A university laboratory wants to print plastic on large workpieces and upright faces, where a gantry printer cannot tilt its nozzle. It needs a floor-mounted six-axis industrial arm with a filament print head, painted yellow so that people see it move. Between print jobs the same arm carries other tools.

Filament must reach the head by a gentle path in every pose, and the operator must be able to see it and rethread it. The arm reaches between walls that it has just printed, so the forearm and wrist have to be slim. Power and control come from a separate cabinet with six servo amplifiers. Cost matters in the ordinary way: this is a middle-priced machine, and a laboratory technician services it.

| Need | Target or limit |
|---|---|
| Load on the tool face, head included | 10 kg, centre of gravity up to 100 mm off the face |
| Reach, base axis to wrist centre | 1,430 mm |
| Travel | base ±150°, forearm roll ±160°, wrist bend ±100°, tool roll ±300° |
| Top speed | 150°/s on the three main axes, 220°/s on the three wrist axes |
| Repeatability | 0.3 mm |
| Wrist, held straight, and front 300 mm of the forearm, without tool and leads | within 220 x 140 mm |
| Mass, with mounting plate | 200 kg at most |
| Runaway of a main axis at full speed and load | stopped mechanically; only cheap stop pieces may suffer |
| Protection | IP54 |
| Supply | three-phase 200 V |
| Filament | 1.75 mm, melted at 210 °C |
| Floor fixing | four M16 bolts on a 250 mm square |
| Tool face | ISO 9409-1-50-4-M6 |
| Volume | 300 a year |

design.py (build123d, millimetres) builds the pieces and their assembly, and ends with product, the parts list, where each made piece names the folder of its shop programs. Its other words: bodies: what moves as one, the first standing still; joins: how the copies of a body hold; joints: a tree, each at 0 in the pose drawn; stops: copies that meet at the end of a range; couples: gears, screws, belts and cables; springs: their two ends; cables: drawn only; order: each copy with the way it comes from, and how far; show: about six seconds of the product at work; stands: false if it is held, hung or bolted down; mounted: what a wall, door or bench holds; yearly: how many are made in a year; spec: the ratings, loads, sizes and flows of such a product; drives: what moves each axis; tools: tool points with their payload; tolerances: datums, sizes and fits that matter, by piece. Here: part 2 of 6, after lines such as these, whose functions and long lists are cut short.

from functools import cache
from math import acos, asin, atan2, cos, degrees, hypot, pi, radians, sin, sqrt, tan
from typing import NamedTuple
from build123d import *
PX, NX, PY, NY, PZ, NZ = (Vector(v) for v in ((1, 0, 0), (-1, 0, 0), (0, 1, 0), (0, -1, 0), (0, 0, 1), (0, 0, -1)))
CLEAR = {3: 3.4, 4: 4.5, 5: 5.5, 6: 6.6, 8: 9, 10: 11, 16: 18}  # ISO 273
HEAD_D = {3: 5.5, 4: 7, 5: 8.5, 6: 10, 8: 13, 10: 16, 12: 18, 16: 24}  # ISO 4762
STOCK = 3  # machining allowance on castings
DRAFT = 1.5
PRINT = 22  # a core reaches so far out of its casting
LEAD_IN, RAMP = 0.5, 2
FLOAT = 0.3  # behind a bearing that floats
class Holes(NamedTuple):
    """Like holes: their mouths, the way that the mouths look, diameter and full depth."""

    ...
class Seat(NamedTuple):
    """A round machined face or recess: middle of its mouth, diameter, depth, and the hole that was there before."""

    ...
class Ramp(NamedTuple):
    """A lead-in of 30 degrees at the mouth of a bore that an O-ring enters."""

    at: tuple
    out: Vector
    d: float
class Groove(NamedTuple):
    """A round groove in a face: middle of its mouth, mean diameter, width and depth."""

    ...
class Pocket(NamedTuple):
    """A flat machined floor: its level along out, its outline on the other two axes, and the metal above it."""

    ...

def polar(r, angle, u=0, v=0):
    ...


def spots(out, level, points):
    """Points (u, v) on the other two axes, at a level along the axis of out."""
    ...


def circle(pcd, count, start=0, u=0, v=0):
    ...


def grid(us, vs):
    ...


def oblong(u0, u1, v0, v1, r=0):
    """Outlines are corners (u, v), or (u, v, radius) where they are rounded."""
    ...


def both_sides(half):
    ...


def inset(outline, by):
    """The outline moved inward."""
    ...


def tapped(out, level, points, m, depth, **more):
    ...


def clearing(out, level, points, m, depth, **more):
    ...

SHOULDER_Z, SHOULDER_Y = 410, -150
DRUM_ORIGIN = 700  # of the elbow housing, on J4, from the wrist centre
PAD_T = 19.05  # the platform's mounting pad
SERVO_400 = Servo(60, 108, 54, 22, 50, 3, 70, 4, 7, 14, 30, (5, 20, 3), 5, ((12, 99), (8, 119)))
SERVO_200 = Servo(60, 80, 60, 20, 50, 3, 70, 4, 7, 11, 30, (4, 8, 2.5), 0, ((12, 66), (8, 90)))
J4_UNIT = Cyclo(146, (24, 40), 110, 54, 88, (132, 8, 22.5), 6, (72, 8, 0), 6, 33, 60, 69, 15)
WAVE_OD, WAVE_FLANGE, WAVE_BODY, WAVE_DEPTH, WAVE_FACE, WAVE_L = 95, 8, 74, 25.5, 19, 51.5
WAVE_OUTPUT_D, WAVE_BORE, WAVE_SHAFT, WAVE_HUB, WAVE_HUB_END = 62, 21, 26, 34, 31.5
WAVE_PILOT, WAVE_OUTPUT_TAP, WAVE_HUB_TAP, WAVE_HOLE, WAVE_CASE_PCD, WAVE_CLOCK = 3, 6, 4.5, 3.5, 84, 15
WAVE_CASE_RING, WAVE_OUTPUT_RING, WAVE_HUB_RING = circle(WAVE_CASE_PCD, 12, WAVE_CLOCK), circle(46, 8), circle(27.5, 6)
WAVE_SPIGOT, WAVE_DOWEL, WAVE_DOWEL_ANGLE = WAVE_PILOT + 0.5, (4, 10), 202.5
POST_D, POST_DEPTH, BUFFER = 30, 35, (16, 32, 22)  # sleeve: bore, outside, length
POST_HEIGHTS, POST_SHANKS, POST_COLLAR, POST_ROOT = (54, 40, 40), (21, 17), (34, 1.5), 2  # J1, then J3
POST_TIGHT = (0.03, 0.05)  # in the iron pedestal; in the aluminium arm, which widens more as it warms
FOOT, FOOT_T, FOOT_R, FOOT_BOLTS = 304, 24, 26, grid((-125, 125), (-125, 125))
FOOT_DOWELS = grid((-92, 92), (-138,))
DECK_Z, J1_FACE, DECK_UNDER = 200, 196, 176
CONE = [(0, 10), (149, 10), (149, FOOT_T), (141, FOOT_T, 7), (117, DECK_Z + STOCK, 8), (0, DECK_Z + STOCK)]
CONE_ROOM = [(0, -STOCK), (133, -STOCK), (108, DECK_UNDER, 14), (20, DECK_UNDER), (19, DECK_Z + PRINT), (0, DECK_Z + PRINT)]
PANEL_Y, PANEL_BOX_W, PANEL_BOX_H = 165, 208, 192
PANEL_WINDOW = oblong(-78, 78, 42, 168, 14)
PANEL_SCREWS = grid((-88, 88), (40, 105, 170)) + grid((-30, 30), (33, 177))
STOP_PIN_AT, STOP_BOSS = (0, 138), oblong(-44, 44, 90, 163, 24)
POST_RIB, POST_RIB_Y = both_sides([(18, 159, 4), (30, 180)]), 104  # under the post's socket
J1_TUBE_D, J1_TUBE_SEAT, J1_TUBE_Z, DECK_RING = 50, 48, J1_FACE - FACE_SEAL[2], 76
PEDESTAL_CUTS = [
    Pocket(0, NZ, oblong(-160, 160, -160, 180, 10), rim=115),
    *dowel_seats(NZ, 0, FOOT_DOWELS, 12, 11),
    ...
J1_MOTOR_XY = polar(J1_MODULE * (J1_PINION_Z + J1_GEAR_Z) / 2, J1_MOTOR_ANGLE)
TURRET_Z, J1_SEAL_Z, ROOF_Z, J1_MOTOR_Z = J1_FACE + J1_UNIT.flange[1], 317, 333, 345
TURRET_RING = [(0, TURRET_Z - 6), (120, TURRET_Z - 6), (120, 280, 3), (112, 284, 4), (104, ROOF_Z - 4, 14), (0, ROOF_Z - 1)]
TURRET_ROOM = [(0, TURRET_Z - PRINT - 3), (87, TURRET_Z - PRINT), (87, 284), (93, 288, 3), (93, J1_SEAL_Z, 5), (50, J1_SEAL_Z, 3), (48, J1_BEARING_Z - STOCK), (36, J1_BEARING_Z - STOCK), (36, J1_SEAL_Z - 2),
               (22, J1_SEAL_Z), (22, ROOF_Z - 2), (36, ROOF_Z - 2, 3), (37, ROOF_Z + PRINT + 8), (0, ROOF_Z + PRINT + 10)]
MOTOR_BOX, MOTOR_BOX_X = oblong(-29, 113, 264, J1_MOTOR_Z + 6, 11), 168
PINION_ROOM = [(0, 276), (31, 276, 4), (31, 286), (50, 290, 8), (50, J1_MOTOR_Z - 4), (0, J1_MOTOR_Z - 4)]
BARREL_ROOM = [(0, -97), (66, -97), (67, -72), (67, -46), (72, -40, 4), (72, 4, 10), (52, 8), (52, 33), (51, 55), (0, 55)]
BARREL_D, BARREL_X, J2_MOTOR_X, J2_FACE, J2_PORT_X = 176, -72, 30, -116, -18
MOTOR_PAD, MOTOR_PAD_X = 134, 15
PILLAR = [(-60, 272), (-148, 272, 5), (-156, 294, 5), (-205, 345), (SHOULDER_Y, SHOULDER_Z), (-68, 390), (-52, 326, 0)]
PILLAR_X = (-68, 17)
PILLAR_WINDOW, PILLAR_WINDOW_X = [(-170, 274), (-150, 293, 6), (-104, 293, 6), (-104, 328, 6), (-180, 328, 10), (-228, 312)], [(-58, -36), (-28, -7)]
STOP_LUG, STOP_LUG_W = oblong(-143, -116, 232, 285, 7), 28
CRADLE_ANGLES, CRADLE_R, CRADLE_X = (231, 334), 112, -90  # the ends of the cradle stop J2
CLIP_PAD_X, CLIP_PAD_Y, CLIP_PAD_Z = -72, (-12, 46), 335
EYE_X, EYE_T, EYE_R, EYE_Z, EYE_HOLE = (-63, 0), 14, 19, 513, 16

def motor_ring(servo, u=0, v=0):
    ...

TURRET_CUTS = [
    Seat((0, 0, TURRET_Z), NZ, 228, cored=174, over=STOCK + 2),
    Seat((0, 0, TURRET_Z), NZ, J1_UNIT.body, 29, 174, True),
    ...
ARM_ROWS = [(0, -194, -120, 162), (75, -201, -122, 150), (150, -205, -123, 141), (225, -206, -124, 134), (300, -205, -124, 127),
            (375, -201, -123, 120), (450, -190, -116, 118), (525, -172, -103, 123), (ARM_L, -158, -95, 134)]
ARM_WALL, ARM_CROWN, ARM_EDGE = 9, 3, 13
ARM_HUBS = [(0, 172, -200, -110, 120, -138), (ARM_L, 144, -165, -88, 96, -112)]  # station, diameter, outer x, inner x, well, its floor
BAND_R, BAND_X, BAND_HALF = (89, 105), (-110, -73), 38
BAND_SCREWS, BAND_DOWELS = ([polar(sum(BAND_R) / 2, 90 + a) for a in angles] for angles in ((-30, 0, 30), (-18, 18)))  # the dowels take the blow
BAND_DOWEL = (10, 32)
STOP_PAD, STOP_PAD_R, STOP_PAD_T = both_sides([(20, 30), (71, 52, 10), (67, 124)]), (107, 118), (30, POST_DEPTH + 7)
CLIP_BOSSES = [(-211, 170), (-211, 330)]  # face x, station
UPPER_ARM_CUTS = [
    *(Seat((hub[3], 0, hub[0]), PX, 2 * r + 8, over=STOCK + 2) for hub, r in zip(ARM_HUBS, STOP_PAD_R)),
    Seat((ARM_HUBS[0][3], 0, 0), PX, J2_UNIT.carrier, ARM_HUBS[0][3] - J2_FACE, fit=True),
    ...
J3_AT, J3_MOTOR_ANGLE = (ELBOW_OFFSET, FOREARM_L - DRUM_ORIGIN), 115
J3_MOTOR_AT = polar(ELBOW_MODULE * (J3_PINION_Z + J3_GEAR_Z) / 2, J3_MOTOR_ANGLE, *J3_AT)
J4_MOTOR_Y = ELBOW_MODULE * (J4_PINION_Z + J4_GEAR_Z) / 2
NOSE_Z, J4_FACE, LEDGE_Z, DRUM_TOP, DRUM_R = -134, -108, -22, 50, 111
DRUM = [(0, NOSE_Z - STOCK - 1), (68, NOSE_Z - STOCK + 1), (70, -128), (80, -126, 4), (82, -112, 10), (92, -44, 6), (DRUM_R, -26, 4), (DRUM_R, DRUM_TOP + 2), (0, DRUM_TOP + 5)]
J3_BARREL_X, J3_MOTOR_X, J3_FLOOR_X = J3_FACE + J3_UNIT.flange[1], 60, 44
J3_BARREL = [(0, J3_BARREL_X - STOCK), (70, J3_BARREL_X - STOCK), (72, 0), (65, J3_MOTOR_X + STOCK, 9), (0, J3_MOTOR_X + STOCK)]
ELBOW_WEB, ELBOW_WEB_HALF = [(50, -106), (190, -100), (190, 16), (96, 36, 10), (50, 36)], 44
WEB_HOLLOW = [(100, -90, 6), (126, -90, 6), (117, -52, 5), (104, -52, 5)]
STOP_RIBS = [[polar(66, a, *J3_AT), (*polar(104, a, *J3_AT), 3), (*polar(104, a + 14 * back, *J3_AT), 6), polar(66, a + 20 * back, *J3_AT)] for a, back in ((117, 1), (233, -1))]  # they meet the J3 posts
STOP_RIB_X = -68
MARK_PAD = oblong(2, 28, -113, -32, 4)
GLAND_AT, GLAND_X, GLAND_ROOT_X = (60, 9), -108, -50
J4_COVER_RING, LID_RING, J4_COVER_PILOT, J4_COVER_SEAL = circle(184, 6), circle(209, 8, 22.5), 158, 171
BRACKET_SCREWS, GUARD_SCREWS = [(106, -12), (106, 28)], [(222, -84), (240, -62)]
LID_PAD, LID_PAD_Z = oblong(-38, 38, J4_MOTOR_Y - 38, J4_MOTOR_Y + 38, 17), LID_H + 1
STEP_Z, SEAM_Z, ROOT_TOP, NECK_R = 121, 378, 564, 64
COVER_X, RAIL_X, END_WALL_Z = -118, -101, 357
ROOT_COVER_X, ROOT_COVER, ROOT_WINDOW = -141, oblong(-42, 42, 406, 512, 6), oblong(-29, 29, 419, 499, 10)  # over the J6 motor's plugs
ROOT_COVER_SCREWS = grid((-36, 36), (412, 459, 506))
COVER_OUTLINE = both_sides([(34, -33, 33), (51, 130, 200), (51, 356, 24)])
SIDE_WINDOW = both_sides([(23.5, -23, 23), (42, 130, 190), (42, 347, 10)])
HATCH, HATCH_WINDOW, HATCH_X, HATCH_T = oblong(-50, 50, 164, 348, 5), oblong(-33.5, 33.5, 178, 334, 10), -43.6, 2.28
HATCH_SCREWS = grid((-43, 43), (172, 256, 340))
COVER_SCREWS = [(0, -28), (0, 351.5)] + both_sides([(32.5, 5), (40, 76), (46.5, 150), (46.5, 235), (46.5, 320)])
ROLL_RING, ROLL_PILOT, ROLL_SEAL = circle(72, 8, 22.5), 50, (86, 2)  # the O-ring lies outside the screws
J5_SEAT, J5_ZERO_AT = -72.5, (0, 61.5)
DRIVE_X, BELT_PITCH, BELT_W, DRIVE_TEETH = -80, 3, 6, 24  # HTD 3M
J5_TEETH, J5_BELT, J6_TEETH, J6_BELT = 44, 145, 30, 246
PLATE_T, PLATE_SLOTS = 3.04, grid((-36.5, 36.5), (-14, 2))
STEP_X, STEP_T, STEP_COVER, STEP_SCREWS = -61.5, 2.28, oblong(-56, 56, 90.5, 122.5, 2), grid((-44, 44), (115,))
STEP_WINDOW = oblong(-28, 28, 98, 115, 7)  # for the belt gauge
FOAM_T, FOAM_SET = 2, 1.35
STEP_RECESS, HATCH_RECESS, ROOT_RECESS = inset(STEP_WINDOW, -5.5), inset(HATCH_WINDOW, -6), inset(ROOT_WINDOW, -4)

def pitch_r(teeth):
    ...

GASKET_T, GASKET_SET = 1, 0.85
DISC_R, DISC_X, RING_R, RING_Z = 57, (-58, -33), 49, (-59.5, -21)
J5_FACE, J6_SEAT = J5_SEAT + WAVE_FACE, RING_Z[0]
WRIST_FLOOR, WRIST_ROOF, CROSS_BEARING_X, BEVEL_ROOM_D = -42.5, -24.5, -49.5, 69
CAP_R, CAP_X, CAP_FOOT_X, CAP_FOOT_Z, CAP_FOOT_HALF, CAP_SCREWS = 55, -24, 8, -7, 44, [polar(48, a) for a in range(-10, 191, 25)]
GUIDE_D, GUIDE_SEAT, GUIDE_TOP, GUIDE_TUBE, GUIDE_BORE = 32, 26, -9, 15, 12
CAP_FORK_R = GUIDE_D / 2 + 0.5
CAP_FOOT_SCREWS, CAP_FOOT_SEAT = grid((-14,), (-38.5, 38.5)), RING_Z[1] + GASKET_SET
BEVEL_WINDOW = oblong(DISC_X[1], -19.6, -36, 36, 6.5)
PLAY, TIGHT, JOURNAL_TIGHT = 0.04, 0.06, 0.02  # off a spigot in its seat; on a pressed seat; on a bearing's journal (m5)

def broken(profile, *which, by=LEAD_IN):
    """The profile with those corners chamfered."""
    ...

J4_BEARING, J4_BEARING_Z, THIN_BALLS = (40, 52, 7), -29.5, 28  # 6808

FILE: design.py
class Bevel(NamedTuple):
    """A straight bevel gear below its apex; face is the teeth's inner end as a share of the cone distance."""

    module: float
    teeth: int
    mate: int
    face: float

    def point(self, height, across=0, scale=1):
        """On the back cone, so high above the pitch cone."""
        cone = atan2(self.teeth, self.mate)
        return Vector(self.module * self.teeth / 2 + height * cos(cone), across, height * sin(cone) - self.module * self.mate / 2) * scale

    def rim(self, back):
        """Back cone, tip cone and front cone of the blank, from its back face."""
        low = (back + self.module * self.mate / 2) / sin(atan2(self.teeth, self.mate))
        marks = [self.point(low), self.point(self.module), self.point(self.module, 0, self.face), self.point(-1.4 * self.module, 0, self.face)]
        return [(p.X, p.Z) for p in marks]


CROSS_BEVEL, J6_BEVEL, MITRE = Bevel(2.5, 24, 28, 0.85), Bevel(2.5, 28, 24, 0.85), Bevel(1.5, 18, 18, 0.7)
RUN_OUT = 0.05  # the gaps run so far past the teeth's inner end, as a share of the cone distance
CROSS_FLANGE_X, CROSS_RING, CROSS_D, CROSS_END = -38, circle(18, 4, 45), 10, -123.5
CROSS_WEB, J6_HUB_Z, J6_WEB, J6_BACK = CROSS_FLANGE_X + 4, J6_SEAT + WAVE_HUB_END, WRIST_ROOF - 0.5, J6_SEAT + WAVE_DEPTH + 0.5
CROSS_RIM, J6_RIM = CROSS_BEVEL.rim(CROSS_FLANGE_X), J6_BEVEL.rim(J6_BACK)
CROSS_BEVEL_BLANK = broken([(CROSS_D / 2, CROSS_FLANGE_X), *CROSS_RIM, (14, CROSS_RIM[-1][1]), (14, CROSS_WEB), (CROSS_D / 2, CROSS_WEB)], 0)
J6_BEVEL_BLANK = broken([(GUIDE_TUBE / 2 + 1, J6_HUB_Z), (WAVE_HUB / 2, J6_HUB_Z), (WAVE_HUB / 2, J6_BACK), *J6_RIM[:2], (J6_RIM[1][0] * J6_WEB / J6_RIM[1][1], J6_WEB), (GUIDE_TUBE / 2 + 1, J6_WEB)], 2)
J6_BEVEL_GROOVE = (40, 56, -27.8)  # between web and teeth: inside, outside, floor
CROSS_BEVEL_HOLES = clearing(PZ, CROSS_WEB, CROSS_RING, 3, 4)
J6_BEVEL_HOLES = clearing(PZ, J6_WEB, WAVE_HUB_RING, 3, J6_WEB - J6_HUB_Z, sink=6.72)

# Pieces on the J5 axis have their z along the forearm's x
CROSS_SHAFT = broken([(0, CROSS_END), (CROSS_D / 2, CROSS_END), (CROSS_D / 2, WRIST_FLOOR - 1), (6.8, WRIST_FLOOR - 1), (6.8, WRIST_FLOOR), (12.5, WRIST_FLOOR), (12.5, CROSS_FLANGE_X),
                      ((CROSS_D - PLAY) / 2, CROSS_FLANGE_X), ((CROSS_D - PLAY) / 2, CROSS_WEB - 1), (0, CROSS_WEB - 1)], 1, 8)
CROSS_KEY, CROSS_KEY_AT = (3, 8, 1.8), CROSS_END + 5
CROSS_SHAFT_CUTS = [tapped(PZ, CROSS_FLANGE_X, CROSS_RING, 3, 4.5, through=True), tapped(NZ, CROSS_END, [(0, 0)], 4, 10.5)]
BELT_X, PULLEY_W, BELT_LAND, GROOVE_D, GROOVE_DEPTH = (-109.5, -119.5), 8, 0.38, 1.984, 1.28  # HTD 3M
J5_HUB_X, PULLEYS_MEET = J5_SEAT - WAVE_HUB_END, BELT_X[0] - PULLEY_W / 2
PRELOAD_X, PRELOAD_GAP = PULLEYS_MEET + 5, 1  # a spring washer loads both bearings of the cross shaft
J5_TIP, J6_TIP = pitch_r(J5_TEETH) - BELT_LAND, pitch_r(J6_TEETH) - BELT_LAND
J5_PULLEY = broken([(9.5, PULLEYS_MEET), (J5_TIP, PULLEYS_MEET), (J5_TIP, PULLEYS_MEET + PULLEY_W), (19, PULLEYS_MEET + PULLEY_W), (19, J5_HUB_X + 4), (WAVE_HUB / 2, J5_HUB_X + 4),
                    (WAVE_HUB / 2, J5_HUB_X), (8, J5_HUB_X), (8, PRELOAD_X + PRELOAD_GAP), (9.5, PRELOAD_X + PRELOAD_GAP)], 0, 5, by=0.3)
J5_PULLEY_HOLES = clearing(NZ, PULLEYS_MEET, WAVE_HUB_RING, 3, J5_HUB_X - PULLEYS_MEET, bore=(6, 3.5))
PULLEY_RIM_D, PULLEY_RIM_T = 32, 1.21  # a rim on each side keeps the long belt on
J6_PULLEY = broken([(CROSS_D / 2, CROSS_END), (J6_TIP, CROSS_END), (J6_TIP, CROSS_END + PULLEY_W), (PULLEY_RIM_D / 2, CROSS_END + PULLEY_W), (PULLEY_RIM_D / 2, PULLEYS_MEET - 0.8),
                    (7.8, PULLEYS_MEET - 0.8), (7.8, PULLEYS_MEET), (CROSS_D / 2, PULLEYS_MEET)], 7)

# The mitre box has its origin at the gears' apex; it is packed with grease for life, behind a sealed bearing and the motor's O-ring
BOX_FACE, BOX_TOP, BOX_SIDE, MITRE_BACK, MITRE_FRONT, MITRE_SCREW = RAIL_X - DRIVE_X, 40, 30, 21.5, 10.5, 18
MITRE_BOX = [(BOX_FACE, -18), (BOX_SIDE, -18), (BOX_SIDE, BOX_TOP), (-BOX_SIDE, BOX_TOP), (-BOX_SIDE, 29), (BOX_FACE, 29)]
BOX_SCREWS = grid((-23, 23), (-12, 4))
BOX_MOTOR_TAPS = tapped(PZ, BOX_TOP, motor_ring(SERVO_200), 4, 11)
MITRE_BOX_CUTS = [
    Seat((0, 0, BOX_TOP), PZ, SERVO_200.pilot, 4.5, fit=True),
    Pocket(-15.5, PZ, oblong(-15.5, MITRE_BACK, -16.5, 16.5, 6.5), BOX_TOP + 15.5),
    Seat((BOX_FACE, 0, 0), NX, 16, MITRE_BACK + 5 - BOX_FACE, fit=True),  # two bearings 688
    Holes([(MITRE_BACK + 5, 0, 0)], NX, 0, 0, bore=(13, 1)),
    BOX_MOTOR_TAPS, tapped(NX, BOX_FACE, BOX_SCREWS, 4, 9),
]
DRIVE_D, NEAR_BEARING = 8, BOX_FACE + PRELOAD_GAP  # this bearing floats; a spring washer pushes the stack, as the mesh does, on to the far one
DRIVE_SHAFT = broken([(0, -44.5), (DRIVE_D / 2, -44.5), (DRIVE_D / 2, NEAR_BEARING + 5), (5.25, NEAR_BEARING + 5), (5.25, MITRE_FRONT), (DRIVE_D / 2, MITRE_FRONT), (DRIVE_D / 2, MITRE_BACK + 5), (0, MITRE_BACK + 5)], 1, 6)
DRIVE_KEY, DRIVE_KEYS_AT = (2, 8, 1.2), (16, -34.5)  # under the mitre gear, under the pulley
MITRE_SPACER = broken([(5.6, SERVO_200.pilot_h + 1), (8, SERVO_200.pilot_h + 1), (8, BOX_TOP - MITRE_BACK), (5.6, BOX_TOP - MITRE_BACK)], 1, 2, by=0.3)  # it sets the mesh and takes the thrust
PULLEY_SPACER, PULLEY_SPACER_L = (8.1, 10.5), (5, 9)
SMALL_PULLEY_FLANGE, SMALL_PULLEY_HUB, SMALL_PULLEY_SCREW = (26, 3.6, 4.5), (16, 10.5), 7.5

J1_TUBE = broken([(22.225, DECK_UNDER), ((J1_TUBE_SEAT + TIGHT) / 2, DECK_UNDER), ((J1_TUBE_SEAT + TIGHT) / 2, J1_TUBE_Z), (25.4, J1_TUBE_Z), (25.4, 312), (J1_TUBE_D / 2, 313), (J1_TUBE_D / 2, 338), (22.225, 338)], 1, 6, by=1)  # tube 2 x 1/8 inch
J4_TUBE_SEAT, J4_TUBE_D, ROLL_D, ROLL_FOOT = 29, 30, 100, ROOT_TOP - DRUM_ORIGIN
J4_TUBE_Z, BONDED_SEAL = J4_FACE, (6.7, 10, 1)  # a bonded seal under each roll screw shuts the only holes that go through the shaft
J4_TUBE = broken([(12.7, J4_FACE - 18), ((J4_TUBE_SEAT + TIGHT) / 2, J4_FACE - 18), ((J4_TUBE_SEAT + TIGHT) / 2, J4_TUBE_Z), (15.875, J4_TUBE_Z), (15.875, -28), (J4_TUBE_D / 2, -26), (J4_TUBE_D / 2, -9), (12.7, -9)], 1, 6, by=0.8)  # tube 1 1/4 x 1/8 inch
ROLL_SHAFT = broken([(J4_TUBE_SEAT / 2, ROLL_FOOT - 4), ((ROLL_PILOT - PLAY) / 2, ROLL_FOOT - 4), ((ROLL_PILOT - PLAY) / 2, ROLL_FOOT), (ROLL_D / 2, ROLL_FOOT), (ROLL_D / 2, J4_FACE - 2), (ROLL_D / 2 - 2, J4_FACE + 3),
                     (J4_UNIT.carrier / 2, J4_FACE + 3), (J4_UNIT.carrier / 2, J4_FACE), (J4_TUBE_SEAT / 2, J4_FACE)], 0, 1, 6, 8)
ROLL_HOLES = clearing(PZ, J4_FACE, ROLL_RING, 6, J4_FACE - ROLL_FOOT, bore=(11, 10))
ROLL_SHAFT_CUTS = [ROLL_HOLES, tapped(PZ, J4_FACE, circle(*J4_UNIT.carrier_ring), 6, 14.5)]
J4_MOTOR_Z = LEDGE_Z + 10
J4_BEARING_TOP = J4_BEARING_Z + J4_BEARING[2] + FLOAT
GEAR_COVER = broken([(J4_BEARING[1] / 2, J4_BEARING_Z), (33, J4_BEARING_Z), (33, LEDGE_Z - 4), ((J4_COVER_PILOT - PLAY) / 2, LEDGE_Z - 4), ((J4_COVER_PILOT - PLAY) / 2, LEDGE_Z), (97, LEDGE_Z), (97, J4_MOTOR_Z),
                     (23.5, J4_MOTOR_Z), (23.5, J4_MOTOR_Z - 8), (22, J4_MOTOR_Z - 8), (22, J4_BEARING_TOP), (J4_BEARING[1] / 2, J4_BEARING_TOP)], 0, 3, 6, 7)
GEAR_COVER_HOLES = clearing(PZ, J4_MOTOR_Z, J4_COVER_RING, 5, 10)
J4_MOTOR_TAPS = tapped(PZ, J4_MOTOR_Z, motor_ring(SERVO_400, 0, J4_MOTOR_Y), 4, 6.5)
DRUM_CLIP_TAPS = tapped(PZ, J4_MOTOR_Z, [(-34, -10), (-18, -60)], 5, 9.7)
GEAR_COVER_CUTS = [Seat((0, J4_MOTOR_Y, J4_MOTOR_Z), PZ, SERVO_400.pilot, 4, fit=True), Seat((0, J4_MOTOR_Y, J4_MOTOR_Z - 4), PZ, 40, 10.5), GEAR_COVER_HOLES, J4_MOTOR_TAPS, DRUM_CLIP_TAPS]
GUIDE_END, GUIDE_THROAT, GUIDE_SEAL = -69, -22, (GUIDE_TUBE, WAVE_BORE, 3)
WRIST_GUIDE = broken([(GUIDE_BORE / 2, GUIDE_END), (GUIDE_TUBE / 2 - 0.8, GUIDE_END), (GUIDE_TUBE / 2, GUIDE_END + 2), (GUIDE_TUBE / 2, WRIST_ROOF), ((GUIDE_SEAT + TIGHT) / 2, WRIST_ROOF), ((GUIDE_SEAT + TIGHT) / 2, RING_Z[1]),
                      (GUIDE_D / 2, RING_Z[1]), (GUIDE_D / 2, GUIDE_TOP), (GUIDE_D / 2 - 2, GUIDE_TOP), (GUIDE_BORE / 2, GUIDE_THROAT)], 4, 7)


def stop_post(height, shank_d, tight):
    spigot, shank, neck, step, (collar, high) = (POST_D + tight) / 2, shank_d / 2, BUFFER[0] / 2, height - BUFFER[2], POST_COLLAR
    return broken([(0, -POST_DEPTH), (spigot, -POST_DEPTH), (spigot, 0), (collar / 2, 0), (collar / 2, high), (shank + POST_ROOT, high), (shank, high + POST_ROOT),
                   (shank, step), (neck, step), (neck, height), (0, height)], 1, 9, by=1)


STOP_POST, ELBOW_STOP_POST = map(stop_post, POST_HEIGHTS, POST_SHANKS, POST_TIGHT)
POST_PULLER_TAPS = [tapped(PZ, height, [(0, 0)], 8, 10) for height in POST_HEIGHTS[:2]]
BAND_W, BAND_PULLER_ANGLE = BAND_X[1] - BAND_X[0], 84
BAND_HOLES = clearing(PX, BAND_X[1], BAND_SCREWS, 6, BAND_W, bore=(11, 7))
BAND_PIN_HOLES = Holes(spots(PX, BAND_X[1], BAND_DOWELS), PX, BAND_DOWEL[0], BAND_W, "ream", True)
BAND_PULLER_TAP = Holes([(BAND_X[0] + 7, *polar(BAND_R[1], BAND_PULLER_ANGLE))], Vector(0, *polar(1, BAND_PULLER_ANGLE)), 5, 8, "tap")

# Tool flange ISO 9409-1-50-4-M6; rim and recess are free for 6 mm
J6_FACE, FLANGE_T, FLANGE_RING, FLANGE_PIN, FLANGE_D, FLANGE_RECESS = J6_SEAT - WAVE_FACE, 7.5, circle(50, 4, 45), [(25, 0)], 63, 31.5
FLANGE_Z, FLANGE_CLOCK = J6_FACE - FLANGE_T, 22.5
TOOL_FLANGE = broken([(FLANGE_RECESS / 2, FLANGE_Z), (FLANGE_D / 2, FLANGE_Z), (FLANGE_D / 2, FLANGE_Z + 6), (34, FLANGE_Z + 6),
                      (34, J6_FACE + WAVE_PILOT), (WAVE_OUTPUT_D / 2, J6_FACE + WAVE_PILOT), (WAVE_OUTPUT_D / 2, J6_FACE), (FLANGE_RECESS / 2, J6_FACE)], 0, 1, 5)
FLANGE_HOLES = clearing(NZ, FLANGE_Z, circle(2 * WAVE_OUTPUT_RING[0][0], len(WAVE_OUTPUT_RING), FLANGE_CLOCK), 4, FLANGE_T, bore=(8, 4.5))
J6_DOWEL_AT = polar(WAVE_OUTPUT_RING[0][0], FLANGE_CLOCK - WAVE_DOWEL_ANGLE)
J6_DOWEL_HOLE = Holes([(*J6_DOWEL_AT, FLANGE_Z)], NZ, WAVE_DOWEL[0], FLANGE_T, "ream", True)
TOOL_FLANGE_CUTS = [FLANGE_HOLES, J6_DOWEL_HOLE, tapped(NZ, FLANGE_Z, FLANGE_RING, 6, FLANGE_T, through=True), Holes(spots(NZ, FLANGE_Z, FLANGE_PIN), NZ, 6, FLANGE_T, "ream", True)]

# ---------------------------------------------------------------- print head
HEAD_UNDER, WEB_X, FEED_X, SINK_X, FAN_X, FILAMENT_X = FLANGE_Z - 5, (1, 5), -13, -26, -36, -6
STEPPER, STEPPER_L, FEED_Z = 35, 34, HEAD_UNDER - 18  # NEMA 14
STEPPER_HOLES = grid((-13, 13), (-13, 13))
STEPPER_AT, IDLER_AT = (-5.3, FEED_Z), (5.5, FEED_Z)
HEAD_SQUARE = oblong(STEPPER_AT[0] - STEPPER / 2, 14, STEPPER_AT[1] - STEPPER / 2, STEPPER_AT[1] + STEPPER / 2)
HEAD_FOOT, HEAD_SCREWS = HEAD_SQUARE[0][1], circle(26 * sqrt(2), 4, 45, *STEPPER_AT)
STACK_SCREWS, BLOCK_SCREWS, FAN_PITCH = HEAD_SCREWS[::2], HEAD_SCREWS[1::2], 29
SLIDE_X, SLIDE_Y, SLIDE_HALF, SLIDE_PLAY, SLIDE_STROKE = (-11, WEB_X[0]), (2, 13.2), 8, 0.05, 1.2
SPRING_D, SPRING_WIRE, SPRING_COILS, SPRING_FITTED, FEED_END = 3.9, 0.7, 6, 6.5, 25
# The whole head hangs by the feed block's two ears and a dowel, and comes off in one
EAR_Y, EAR_T, EAR_SCREWS, HEAD_PIN = 32.5, 3.5, grid((-4,), (-28.5, 28.5)), [(FILAMENT_X, 19)]
FEED_BLOCK = oblong(-EAR_Y, EAR_Y, HEAD_FOOT, HEAD_UNDER)
# A funnel in the wrist guide and a PTFE tube lead the filament to the nip
FILAMENT_WAY, FEED_TUBE, TUBE_SOCKET, TUBE_BEND, FUNNEL_Z = 2.2, (2, 4), 7, 38, (-38, -24)
FILAMENT_BUSH = broken([(0, FUNNEL_Z[0]), (GUIDE_BORE / 2 - 0.2, FUNNEL_Z[0]), (GUIDE_BORE / 2 - 0.2, FUNNEL_Z[1]), (0, FUNNEL_Z[1])], 1, by=1)
FILAMENT_BUSH_CUTS = [Holes([(0, 0, FUNNEL_Z[0])], NZ, FEED_TUBE[1] - 0.1, TUBE_SOCKET), Holes([(0, 0, FUNNEL_Z[1])], PZ, FEED_TUBE[0], 7, through=True, sink=11)]
IDLER_SLIDE = oblong(*SLIDE_Y, IDLER_AT[1] - SLIDE_HALF + SLIDE_PLAY, IDLER_AT[1] + SLIDE_HALF - SLIDE_PLAY, 2.6)
SLIDE_FACES = (SLIDE_X[0] + SLIDE_PLAY, SLIDE_X[1] - SLIDE_PLAY)
SLIDE_PIN_HOLE = Holes([(SLIDE_FACES[1], *IDLER_AT)], PX, 3, 12, "ream", True)
SLIDE_FORK = Pocket(11, NY, oblong(FILAMENT_X - 2.3, FILAMENT_X + 2.3, IDLER_AT[1] - 11, IDLER_AT[1] + 11, 1.7), 11 - SLIDE_Y[0])
HEAD_DISC_D, HEAD_DISC_BORE, HEAD_SUNK = 65, 18, 0.3
HEAD_DISC = broken([(HEAD_DISC_BORE / 2, HEAD_UNDER), (HEAD_DISC_D / 2, HEAD_UNDER), (HEAD_DISC_D / 2, FLANGE_Z), ((FLANGE_RECESS - PLAY) / 2, FLANGE_Z), ((FLANGE_RECESS - PLAY) / 2, FLANGE_Z + 3), (HEAD_DISC_BORE / 2, FLANGE_Z + 3)], 4)
HEAD_HOLES, EAR_TAPS = clearing(NZ, HEAD_UNDER, FLANGE_RING, 6, 5, sink=13.44 + 2 * HEAD_SUNK), tapped(NZ, HEAD_UNDER, EAR_SCREWS, 3, 5, through=True)
HEAD_CLIP_TAP = tapped(NZ, HEAD_UNDER, [(6.5, 27.5)], 3, 5, through=True)
HEAD_BRACKET_CUTS = [Holes(spots(NZ, HEAD_UNDER, FLANGE_PIN), NZ, 6.1, 5, through=True), Holes(spots(NZ, HEAD_UNDER, HEAD_PIN), NZ, 3.1, 5, through=True), HEAD_HOLES, EAR_TAPS, HEAD_CLIP_TAP]
STEPPER_PLATE_CUTS = [Seat((WEB_X[1], *STEPPER_AT), PX, 22.2, 4.5), clearing(PX, WEB_X[1], HEAD_SCREWS, 3, 4)]
BLOCK_SINKS = Holes(spots(NX, FEED_X, BLOCK_SCREWS), NX, 0, 0, bore=(6, 5.5))
FEED_BLOCK_CUTS = [
    Seat((WEB_X[0], *STEPPER_AT), PX, 13, 12.5), Seat((WEB_X[0], *IDLER_AT), PX, 11, 9.5), clearing(PX, WEB_X[0], HEAD_SCREWS, 3, 14), BLOCK_SINKS,
    Pocket(SLIDE_X[0], PX, oblong(SLIDE_Y[0], SLIDE_Y[1] + SLIDE_STROKE, IDLER_AT[1] - SLIDE_HALF, IDLER_AT[1] + SLIDE_HALF, 2.5), SLIDE_X[1] - SLIDE_X[0]),
    tapped(PY, FEED_END, [(FILAMENT_X, IDLER_AT[1])], 6, FEED_END - SLIDE_Y[1] - SLIDE_STROKE, through=True),
    *(Pocket(HEAD_UNDER - EAR_T, NZ, oblong(FEED_X - 11, WEB_X[0] + 11, *span, 10), HEAD_UNDER - EAR_T - HEAD_FOOT) for span in ((-EAR_Y - 12, HEAD_SQUARE[0][0]), (FEED_END, EAR_Y + 14))),
    clearing(PZ, HEAD_UNDER, EAR_SCREWS, 3, EAR_T), Holes(spots(PZ, HEAD_UNDER, HEAD_PIN), PZ, 3, 6, "ream"), tapped(NZ, HEAD_FOOT, [(FILAMENT_X, 0)], 6, 7.5),
    Holes([(FILAMENT_X, 0, HEAD_UNDER)], PZ, FILAMENT_WAY, HEAD_UNDER - FEED_Z, bore=(FEED_TUBE[1] - 0.1, TUBE_SOCKET)),  # the filament's way is drilled to the nip from both ends
    Holes([(FILAMENT_X, 0, HEAD_FOOT)], NZ, FILAMENT_WAY, FEED_Z - HEAD_FOOT),
]
SINK_HOLES = clearing(NX, SINK_X, STACK_SCREWS, 3, FEED_X - SINK_X, bore=(6, 4.5))
FAN_TAPS = tapped(NX, SINK_X, circle(FAN_PITCH * sqrt(2), 2, 135, *STEPPER_AT), 3, 8)
FIN_GAP, FIN_BASE, FIN_SLOTS = 3.175, 3, [STEPPER_AT[0] + 5 * k for k in (-1.5, -0.5, 0.5, 1.5)]
HEATER_BLOCK, HEATER_Z, NOZZLE_Z, HEATER_X, SENSOR_X = oblong(-16, 9, -10, 10), (-139.5, -129.5), -146, 2, -12.5
MELT_JOINT_Z, NOZZLE_THREAD = -135, 5  # the nozzle is jammed hot against the heat break, so its hexagon stands clear of the block
NOZZLE_NECK_Z = MELT_JOINT_Z - NOZZLE_THREAD
HEATER_MID = sum(HEATER_Z) / 2
HEATER_BLOCK_CUTS = [
    tapped(NZ, HEATER_Z[0], [(FILAMENT_X, 0)], 6, 10, through=True), Holes([(HEATER_X, 10, HEATER_MID)], PY, 6, 20, "ream", True), Holes([(SENSOR_X, 10, HEATER_MID)], PY, 3, 20, "ream", True),
    tapped(PX, 9, [(0, HEATER_MID)], 3, 3.5, through=True), tapped(NZ, HEATER_Z[0], [(SENSOR_X, 3)], 3, 4, through=True),
]


# ---------------------------------------------------------------- sheet
class Sheet(NamedTuple):
    """A flat piece on z = 0. Holes are (diameter, places)."""

    t: float
    outline: list
    holes: tuple = ()
    windows: tuple = ()
    cuts: tuple = ()


class Angle(NamedTuple):
    """Bent once along y: the foot lies on z = 0 toward -x, the leg stands up. Their outlines are (distance from the corner, y)."""

    t: float
    span: tuple
    foot: Sheet
    leg: Sheet


def disc(d):
    return oblong(-d / 2, d / 2, -d / 2, d / 2, d / 2)


class Socket(NamedTuple):
    """MIL-DTL-5015 flange socket. Pins are (diameter, places)."""

    flange: float
    holes: float
    shell: float
    back: float
    pins: tuple


POWER_SOCKET = Socket(70, 55.6, 63.5, 58, ((3.6, [(0, 0)]), (2.4, circle(17, 8) + circle(32, 14)), (1.6, circle(46, 24, 7.5))))  # insert 40-9
ENCODER_SOCKET = Socket(50.8, 39.7, 44.5, 39, ((1.6, circle(28, 20, 9) + circle(18, 12) + circle(8, 5)),))  # insert 28-21


def socket_ring(socket):
    return circle(socket.holes * sqrt(2), 4, 45)


def motor_notch(servo):
    """How far the frame's corners are cut back for the flange's screws."""
    return servo.frame / 2 - servo.pcd / sqrt(8) + HEAD_D[servo.screw] / 2 + 1.5


def motor_section(servo):
    """The outline of the frame between the end shields."""
    side, inner, edge = servo.frame / 2 - 0.6, servo.frame / 2 - motor_notch(servo), servo.frame / 24
    corner = [(side, inner - edge), (side - edge, inner), (inner, inner, HEAD_D[servo.screw] / 2 + 2), (inner, side - edge), (inner - edge, side)]
    return both_sides([(u, -v, *r) for u, v, *r in corner[::-1]] + corner)


# The rear panel as seen from behind
PANEL_T, SOCKETS, SMALL_SOCKET, EARTH_AT = 4.76, [(42, 134), (-20, 136)], (-60, 152), (-58, 118)
BOARD_AT, BOARD, BOARD_T, BOARD_HOLES, STANDOFF_H = (38, 74), (72, 48), 1.6, grid((-31, 31), (-19, 19)), 10
BOARD_PLUGS = [(-27, 0), (6, -16)]  # cell, encoders
DOOR_AT, DOOR_SCREWS, HOLDER_SCREWS = (-39, 74), grid((-28, 28), (-19, 19)), grid((-15, 15), (0,))


def about(at, points):
    return [(at[0] + u, at[1] + v, *r) for u, v, *r in points]


SOCKET_SCREWS = about(SOCKETS[0], socket_ring(POWER_SOCKET)) + about(SOCKETS[1], socket_ring(ENCODER_SOCKET))
DOOR_SEAT, DOOR_WINDOW = PANEL_T + GASKET_SET, oblong(-32, 32, -12, 12, 3)
REAR_PANEL = Sheet(PANEL_T, oblong(-95, 95, 26, 184, 6), ((5.5, PANEL_SCREWS), (POWER_SOCKET.back + 1, SOCKETS[:1]), (ENCODER_SOCKET.back + 1, SOCKETS[1:])), (about(DOOR_AT, DOOR_WINDOW),), (
    tapped(PZ, PANEL_T, SOCKET_SCREWS + about(DOOR_AT, DOOR_SCREWS) + [EARTH_AT], 4, PANEL_T, through=True),
    tapped(PZ, PANEL_T, about(BOARD_AT, BOARD_HOLES), 3, PANEL_T, through=True), tapped(PZ, PANEL_T, [SMALL_SOCKET], 16, PANEL_T, through=True, fine=1)))
ANCHORS = grid((-185, 185), (-185, 185))  # the platform's M16 anchor bolts, outside the foot
MOUNTING_PAD = Sheet(PAD_T, oblong(-210, 210, -210, 210, 10), ((CLEAR[16], ANCHORS),), cuts=(
    tapped(PZ, PAD_T, FOOT_BOLTS, 16, PAD_T, through=True), Holes(spots(PZ, PAD_T, FOOT_DOWELS), PZ, 12, PAD_T, "ream", True)))
BATTERY_DOOR = Sheet(PANEL_T, oblong(-37, 37, -25, 25, 4), ((4.5, DOOR_SCREWS),), cuts=(tapped(PZ, PANEL_T, HOLDER_SCREWS, 3, PANEL_T, through=True),))
PANEL_GASKET = Sheet(GASKET_T, REAR_PANEL.outline, REAR_PANEL.holes[:1], (inset(PANEL_WINDOW, -1),))
DOOR_GASKET = Sheet(GASKET_T, BATTERY_DOOR.outline, BATTERY_DOOR.holes, (DOOR_WINDOW,))
HUB_COVER_T = 1.9
HUB_COVERS = [Sheet(HUB_COVER_T, disc(well + 32), ((4.5, circle(well + 22, 6)),)) for *_, well, _ in ARM_HUBS]
HATCH_COVER = Sheet(HATCH_T, inset(HATCH, 0.5), cuts=(clearing(PZ, HATCH_T, HATCH_SCREWS, 3, HATCH_T, sink=6.72),))
STEP_PLATE = Sheet(STEP_T, STEP_COVER, ((6.6, STEP_SCREWS),))
ROOT_PLATE = Sheet(HUB_COVER_T, ROOT_COVER, ((3.4, ROOT_COVER_SCREWS),))
HATCH_GASKET = Sheet(FOAM_T, HATCH_RECESS, windows=(HATCH_WINDOW,))
STEP_GASKET = Sheet(FOAM_T, STEP_RECESS, windows=(STEP_WINDOW,))
ROOT_GASKET = Sheet(FOAM_T, ROOT_RECESS, windows=(ROOT_WINDOW,))
LID_GASKET = Sheet(GASKET_T, disc(2 * DRUM_R), ((4.5, LID_RING),), (disc(196),))
CAP_GASKET_HALF = [(-CAP_FORK_R, CAP_FORK_R, CAP_FORK_R - 0.5), (CAP_FOOT_X, CAP_FORK_R), (CAP_FOOT_X, CAP_FOOT_HALF - 1), (DISC_X[1], CAP_FOOT_HALF), BEVEL_WINDOW[3][:2], BEVEL_WINDOW[2]]
CAP_GASKET = Sheet(GASKET_T, CAP_GASKET_HALF + [(x, -y, *r) for x, y, *r in CAP_GASKET_HALF[::-1]], ((3.4, CAP_FOOT_SCREWS),))  # its ends lie in the arch's sealant

MOTOR_COLLAR = Sheet(3, LID_PAD, windows=(about((0, J4_MOTOR_Y), inset(motor_section(SERVO_400), 0.3)),))  # it grips the J4 motor where that leaves the lid
PULLEY_RIM = Sheet(PULLEY_RIM_T, disc(PULLEY_RIM_D), ((4.2, [(0, 0)]),))
BAND_PAD = Sheet(10, oblong(*BAND_R, 0.5, BAND_W))
GASKET = Sheet(GASKET_T, inset(COVER_OUTLINE, 0.3), ((4.5, COVER_SCREWS),), (inset(SIDE_WINDOW, 1),))
LEAD_HOLDERS, LEAD_HOLDER_H = grid((-29.5, 29.5), (-4,)), 14  # they keep the J5 motor's leads off the J6 belt
TENSION_PLATE = Sheet(PLATE_T, both_sides([(31, -18, 1), (31, -22, 1), (41.5, -22, 3), (41.5, 10, 3)]), ((4.5, BOX_SCREWS), (13, [(0, 0)])),  # notched for the next motor's encoder
                      tuple(oblong(y - 2.25, y + 2.25, z - 5, z + 5, 2.25) for y, z in PLATE_SLOTS), (tapped(PZ, PLATE_T, LEAD_HOLDERS, 3, PLATE_T, through=True),))
BRACKET_T, BEND_R, BRACKET_Y, GUARD_Y = 3.42, 3.5, 123, 205
USER_AT, USER_SMALL, GUARD_CLIP = (88, -74), [(52, -58), (52, -88)], (16, -132)
CONNECTOR_BRACKET = Angle(BRACKET_T, (-45, 38), Sheet(BRACKET_T, [(23, -45, 3), (23, 38, 3)], ((5.5, [(BRACKET_Y - y, z) for y, z in BRACKET_SCREWS]),)),
                          Sheet(BRACKET_T, [(18, -45, 6), (33, -62, 10), (34, -112, 6), (56, -126, 6), (117, -107, 4), (117, -52, 4), (32, 10), (14, 38, 4)], ((28.4, [USER_AT]), (16.4, USER_SMALL))))
CABLE_GUARD = Angle(BRACKET_T, (-157, -120), Sheet(BRACKET_T, [(84, -157, 16), (84, -112, 16), (46, -100, 8), (46, -52, 6), (26, -52, 4), (10, -80, 4), (10, -120)], ((5.5, [(y - GUARD_Y, z) for y, z in GUARD_SCREWS] + [GUARD_CLIP]),)),
                    Sheet(BRACKET_T, [(24, -157, 4), (62, -124, 2), (62, -120)]))

# ---------------------------------------------------------------- harness
HARNESS_D, FOOT_HARNESS_D, TWIST_D, SPACER_H, HARNESS_POST_H, USER_L = 28, 32, 14, 45, 90, 85
PLUG_SIZES = {20: (35, 72), 17: (20, 38), 16: (32, 76), 12: (22, 26), 8: (21, 18)}  # thread: height of the elbow, length of the tail
GLAND_L, GLAND_D, GLAND_TIES = 54, 48, (17, 33)
BOOT_Z, BOOT_H, BOOT_NECK, INSERT_H = ROOF_Z - 2.1, 27, (45, 52), 12
# The leads' diameters, and their places in each bundle and in the glands' inserts
HEAD_LEADS, USER_LEADS = ("stepper", "fan", "heater", "thermistor"), ("user 1", "user 2", "user 3")
LEAD_D = {"J1 power": 10, "J1 signal": 7, "J2 power": 10, "J2 signal": 7, "J3 power": 7, "J3 signal": 5, "J4 power": 5, "J4 signal": 5, "J5 power": 5, "J5 signal": 4, "J6 power": 5, "J6 signal": 4,
          **dict.fromkeys(USER_LEADS, 3.5), **dict.fromkeys(HEAD_LEADS, 3), "earth": 3}
J1_LAY = dict(zip(LEAD_D, [(10, -2), (6, -10), (-4, -9), (1, -1), (8, 7.5), (3, 4.5), (-2, 6), (4, 12), (-1.5, 12.5), (-6, 11), (-7, 4), (-9, 8),
                           (12.5, 4.5), (-5, 0), (1, 9), (-12.5, -5), (-13.5, -1.5), (-10, -2), (-10.5, -7.5), (-13, 3)]))
TRUNK_LAY = {"J3 power": (7, 6), "J3 signal": (0.5, 10), "J4 power": (-6, 8), "J4 signal": (-9.5, 2.5), "J5 power": (-6, -6.5), "J5 signal": (-1, -3), "J6 power": (6, -7), "J6 signal": (0, -10),
             **dict(zip(USER_LEADS, [(10, 0), (4, -0.5), (-1, 3)]))}
J4_LAY = {"J5 power": (-4.5, -1), "J5 signal": (-0.5, -5), "J6 power": (4.5, -1), "J6 signal": (0, 0), **dict(zip(HEAD_LEADS, [(-4, 3.5), (-1, 5), (2, 5), (4.5, 3)])), "earth": (3, -4.5)}
LOOM_LAY, OPEN_LOOM_LAY = (dict(zip(HEAD_LEADS, circle(pcd, 4))) for pcd in (4.4, 6.6))
BOOT_LAY = {name: (1.35 * u, 1.35 * v) for name, (u, v) in J1_LAY.items()}
LID_LAYS = [{"J3 power": (0, 6), "J3 signal": (-6.5, 1), **dict(zip(USER_LEADS, [(6.5, 1), (4, -4.5), (-2, -5.5)]))},
            {"J4 power": (-3.5, 6), "J4 signal": (3.5, 6), "earth": (-7, 0), **dict(zip(HEAD_LEADS, [(u, -3.5 - v) for u, v in OPEN_LOOM_LAY.values()]))}]
# The wrist's leads part in the drum: diameter of each coupling, and its place in their clamp
COUPLING_L, COUPLING_D, COUPLING_CLIP_D = 70, {"power": 15, "signal": 10}, 38
COUPLING_LAY = {"J5 power": (-8.5, 0), "J5 signal": (0, 11.5), "J6 power": (8.5, 0), "J6 signal": (0, -11.5)}
# Behind the head its leads are a spiral cord, which draws out to five times its length as J6 winds them round the flange
SPIRAL_AT, SPIRAL_R, SPIRAL_TURNS = (49, 80, -102), 13, 9


# ================================================================ sketches and features
def corners(outline):
    """For each corner: where its rounding starts, its middle, where it ends, and its radius (+ if it turns left)."""
    found = []
    for before, here, after in zip(outline[-1:] + outline[:-1], outline, outline[1:] + outline[:1]):
        p, r = Vector(here[:2]), here[2] if len(here) > 2 else 0
        a, b = (Vector(before[:2]) - p).normalized(), (Vector(after[:2]) - p).normalized()
        half = acos(max(-1, min(1, a.dot(b)))) / 2
        found.append((p + a * (r / tan(half)), p + (a + b).normalized() * (r / sin(half) - r), p + b * (r / tan(half)), r if b.cross(a).Z > 0 else -r) if r else (p, p, p, 0))
    return found


def face(outline, out=PZ, level=0):
    """The outline as a face square to out, at a level on that axis."""
    marks = [spots(out, level, [(p.X, p.Y) for p in corner[:3]]) for corner in corners(outline)]
    edges = []
    for (start, middle, end), following in zip(marks, marks[1:] + marks[:1]):
        if start != end:
            edges.append(Edge.make_three_point_arc(start, middle, end))
        if (Vector(end) - Vector(following[0])).length > 1e-6:
            edges.append(Edge.make_line(end, following[0]))
    return Face(Wire(edges))


def prism(outline, out, start, end, draft=0):
    """The outline extruded from one level to another, narrowing by its draft."""
    way = Vector(*(abs(c) for c in out)) * (1 if end > start else -1)
    sketch = face(outline, out, start)
    if sketch.normal_at().dot(way) < 0:
        sketch = face(outline[::-1], out, start)
    with BuildPart() as solid:
        extrude(sketch, abs(end - start), taper=draft)
    return solid.part


def turned(profile, at=(0, 0, 0), along=PZ):
    """A profile of (radius, station) revolved about an axis."""
    with BuildPart() as solid:
        revolve(face(profile, PY), Axis.Z)
    return Plane(at, z_dir=along) * solid.part


def boss(d, out, centre, start, end, edge=0):
    """A round boss that narrows from start to end."""
    top = d / 2 - abs(end - start) * tan(radians(DRAFT))
    return turned([(0, start), (d / 2, start), (top, end, edge), (0, end)], spots(out, 0, [centre])[0], Vector(*(abs(c) for c in out)))


def ridged(low, high, half):
    """A cast block's section between two machined faces, with its stock and with draft from the parting on u = 0."""
    rise = half * tan(radians(1.1))
    return [(0, low - 2 - rise), (half, low - 2), (half, high + 2), (0, high + 2 + rise), (-half, high + 2), (-half, low - 2)]


def tube(bore, d, start, end):
    return [(bore / 2, start), (d / 2, start), (d / 2, end), (bore / 2, end)]


def hole_profile(holes):
    """Counterbore or countersink, hole, tap drill and drill point."""
    wide, low = holes.bore
    mouth = [(wide / 2, 4), (wide / 2, -low)] if wide else [(max(holes.sink, holes.d) / 2, 0)]
    if not holes.d:
        return [(0, 4), *mouth, (0, -low)]
    if wide or holes.sink:
        mouth.append((holes.d / 2, -low or (holes.d - holes.sink) / 2))
    core = (holes.d - holes.pitch) / 2
    thread = [(holes.d / 2, -holes.depth), (core, -holes.depth)] if holes.pitch else []
    return [(0, mouth[0][1]), *mouth, *thread, (core, -holes.drilled), (0, -holes.drilled - core / tan(radians(holes.point / 2)))]


def machine(cuts):
    """Takes faces, seats and holes out of the part that is being built."""
    drills = []
    for cut in cuts:
        if isinstance(cut, Pocket):
            add(prism(cut.outline, cut.out, cut.level, cut.level + sum(cut.out) * (cut.over + 1)), mode=Mode.SUBTRACT)
        elif isinstance(cut, Seat):
            r, top = cut.d / 2, cut.over + 1
            mouth = [(r, -LEAD_IN), (r + LEAD_IN, 0), (r + LEAD_IN, top)] if cut.fit else [(r, top)]
            add(turned([(0, -cut.depth), (r, -cut.depth), *mouth, (0, top)], cut.at, cut.out), mode=Mode.SUBTRACT)
        elif isinstance(cut, Ramp):
            add(turned([(0, -RAMP), (cut.d / 2, -RAMP), (cut.d / 2 + RAMP * tan(radians(30)), 0), (0, 0)], cut.at, cut.out), mode=Mode.SUBTRACT)
        elif isinstance(cut, Groove):
            add(turned(tube(cut.d - cut.width, cut.d + cut.width, -cut.depth, 0), cut.at, cut.out), mode=Mode.SUBTRACT)
        else:
            drill = turned(hole_profile(cut))
            drills += [Plane(at, z_dir=cut.out) * drill for at in cut.at]
    if drills:
        add(drills, mode=Mode.SUBTRACT)


# ================================================================ castings: outside with its stock, cored room, machined piece
@cache
def pedestal_outside():
    with BuildPart() as casting:
        add(prism(oblong(-FOOT / 2, FOOT / 2, -FOOT / 2, FOOT / 2, FOOT_R), PZ, -STOCK, FOOT_T, DRAFT))
        fillet(casting.faces().sort_by(Axis.Z)[-1].edges(), 2)
        add(turned(CONE))
        with BuildPart():
            box = prism(oblong(-PANEL_BOX_W / 2, PANEL_BOX_W / 2, 20, PANEL_Y + 30, 8), PZ, -STOCK, PANEL_BOX_H, DRAFT)
            add(box.fillet(5, box.faces().sort_by(Axis.Z)[-1].edges()))
            split(bisect_by=Plane.XZ.offset(-PANEL_Y - STOCK))
        add([boss(42, PZ, at, FOOT_T - 4, FOOT_T + 2) for at in FOOT_BOLTS])
        add(prism(STOP_BOSS, PZ, PANEL_BOX_H - 6, DECK_Z + STOCK - 1, DRAFT))
    return casting.part


@cache
def pedestal_room():
    with BuildPart() as core:
        add(turned(CONE_ROOM))
        add(prism(PANEL_WINDOW, PY, 40, PANEL_Y + PRINT))
        add(prism(POST_RIB, PY, POST_RIB_Y, PANEL_Y + PRINT + 1), mode=Mode.SUBTRACT)
    return core.part


def make_pedestal():
    with BuildPart() as pedestal:
        add(pedestal_outside())
        add(pedestal_room(), mode=Mode.SUBTRACT)
        machine(PEDESTAL_CUTS)
    return pedestal.part


@cache
def turret_outside():
    """Parted at x = 0."""
    shoulder = (SHOULDER_Y, SHOULDER_Z)
    half = MOTOR_PAD / 2
    first, last = CRADLE_ANGLES
    cradle = [polar(80, first, *shoulder), (*polar(CRADLE_R, first, *shoulder), 4), (*polar(CRADLE_R + 22, (first + last) / 2, *shoulder), 60), (*polar(CRADLE_R, last, *shoulder), 4), polar(80, last, *shoulder)]
    eye = [(SHOULDER_Y - 34, EYE_Z - 30), (SHOULDER_Y + 34, EYE_Z - 30), (SHOULDER_Y, EYE_Z + 2.5 * EYE_R, EYE_R)]
    with BuildPart() as casting:
        add(turned(TURRET_RING))
        add(prism(ridged(TURRET_Z, J1_MOTOR_Z, 130), PY, -130, 130), mode=Mode.INTERSECT)
        for end in PILLAR_X:
            add(prism(PILLAR, PX, 0, end, DRAFT))
        add(boss(BARREL_D, PX, shoulder, 0, BARREL_X - STOCK))
        add(boss(BARREL_D, PX, shoulder, 0, MOTOR_PAD_X + 4, 5))
        add(prism(oblong(SHOULDER_Y - half, SHOULDER_Y + half, SHOULDER_Z - half, SHOULDER_Z + half, 28), PX, MOTOR_PAD_X - 4, J2_MOTOR_X + STOCK, DRAFT))
        box = prism(MOTOR_BOX, PX, 0, MOTOR_BOX_X, 1)
        add(box.fillet(4, box.faces().sort_by(Axis.X)[-1].edges()))
        add(prism(MOTOR_BOX, PX, 0, -44, 12))
        add(prism(oblong(*CLIP_PAD_Y, J1_SEAL_Z, CLIP_PAD_Z + STOCK + 1, 3), PX, 0, CLIP_PAD_X, 1))
        add(prism(cradle, PX, 0, CRADLE_X, 1))
        for end in (-STOP_LUG_W / 2, STOP_LUG_W / 2):
            lug = prism(STOP_LUG, PX, 0, end, 3)
            add(lug.fillet(4, lug.faces().sort_by(Axis.X)[-(end > 0)].edges()))
            add([prism(eye, PX, x, x + end * EYE_T / STOP_LUG_W, 6) for x in EYE_X])
    return casting.part


@cache
def turret_room():
    with BuildPart() as cores:
        add(turned(TURRET_ROOM))
        add(turned(PINION_ROOM, (*J1_MOTOR_XY, 0)))
        add(turned(BARREL_ROOM, (0, SHOULDER_Y, SHOULDER_Z), PX))
        add([prism(PILLAR_WINDOW, PX, *span) for span in PILLAR_WINDOW_X])
    return cores.part


def make_turret():
    with BuildPart() as turret:
        add(turret_outside())
        add(turret_room(), mode=Mode.SUBTRACT)
        machine(TURRET_CUTS)
    return turret.part


def arm_beam(wall=0):
    """The beam between the hubs: crowned sides, flat edges with round corners."""
    with BuildPart() as beam:
        sections = []
        for z, outer, inner, width in ARM_ROWS:
            half = [(outer + ARM_CROWN, -width / 2, ARM_EDGE), (inner - ARM_CROWN, -width / 2, ARM_EDGE)]
            outline = [(outer, 0, 400), *half, (inner, 0, 400), *((x, -y, r) for x, y, r in half[::-1])]
            sections.append(face(inset(outline, wall), PZ, z))
        loft(sections)
    return beam.part


def stop_seat(hub):
    """The pad beside a hub that carries its stops."""
    (z, _, _, inner, _, _), r, side = ARM_HUBS[hub], STOP_PAD_R[hub], 1 - 2 * hub
    with BuildPart() as pad:
        add(turned([(60, inner - STOP_PAD_T[hub]), (r + 3, inner + 1 - STOP_PAD_T[hub], 5), (r, inner + 5), (60, inner + 5)], (0, 0, z), PX))
        add(prism([(y, z + side * along, *corner) for y, along, *corner in STOP_PAD], PX, inner - STOP_PAD_T[hub] - 10, inner + 10), mode=Mode.INTERSECT)
    return pad.part


@cache
def upper_arm_outside():
    """Parted at y = 0."""
    with BuildPart() as casting:
        add(arm_beam())
        for hub, (z, d, outer, inner, _, _) in enumerate(ARM_HUBS):
            with BuildPart():
                add(stop_seat(hub))
                add(turned([(0, outer - 5), (d / 2, outer - 5, 13), (d / 2, inner + 5), (0, inner + 5)], (0, 0, z), PX))
                add(prism([(x, y) for y, x in ridged(outer, inner, 100)], PZ, z - 120, z + 120), mode=Mode.INTERSECT)
        for x, z in CLIP_BOSSES:
            add([prism(oblong(x - STOCK - 1, x + 14, z - 13, z + 13, 4), PY, 0, end, 2) for end in (-20, 36)])
    return casting.part


@cache
def upper_arm_room():
    with BuildPart() as core:
        add(arm_beam(ARM_WALL))
        add([stop_seat(0), stop_seat(1)], mode=Mode.SUBTRACT)
        for z, d, outer, inner, well, floor in ARM_HUBS:
            add(turned(tube(0, d - 12, outer, inner), (0, 0, z), PX), mode=Mode.SUBTRACT)
            add(turned([(0, outer - PRINT - 3), (well / 2, outer - PRINT), (well / 2, outer + 16), (d / 2 - 12, outer + 20, 5), (d / 2 - 12, floor, 8), (0, floor)], (0, 0, z), PX))
            add(prism(oblong(outer + 14, floor - 6, -32, 32, 8), PZ, z, z + (d / 2 if z == 0 else -d / 2)))
    return core.part


def make_upper_arm():
    with BuildPart() as arm:
        add(upper_arm_outside())
        add(upper_arm_room(), mode=Mode.SUBTRACT)
        machine(UPPER_ARM_CUTS)
    return arm.part


@cache
def elbow_housing_outside():
    """Parted at x = 0."""
    y, z = J3_MOTOR_AT
    pad = oblong(y - 67, y + 44, z - 44, z + 44, 12)
    with BuildPart() as casting:
        add(turned(J3_BARREL, (0, *J3_AT), PX))
        add(prism(pad, PX, 0, J3_MOTOR_X + STOCK, DRAFT))
        add(prism(pad, PX, 0, -12, 30))
        add([prism(ELBOW_WEB, PX, 0, end, 3) for end in (-ELBOW_WEB_HALF, ELBOW_WEB_HALF)])
        add(turned(DRUM))
        add([prism(WEB_HOLLOW, PX, side * (ELBOW_WEB_HALF + 1), side * 6, 3) for side in (-1, 1)], mode=Mode.SUBTRACT)
        add(prism(MARK_PAD, PX, 60, 90, DRAFT))
        add([prism(rib, PX, 0, STOP_RIB_X, 1) for rib in STOP_RIBS])
        add(boss(60, PX, GLAND_AT, GLAND_ROOT_X, GLAND_X - STOCK))
    return casting.part
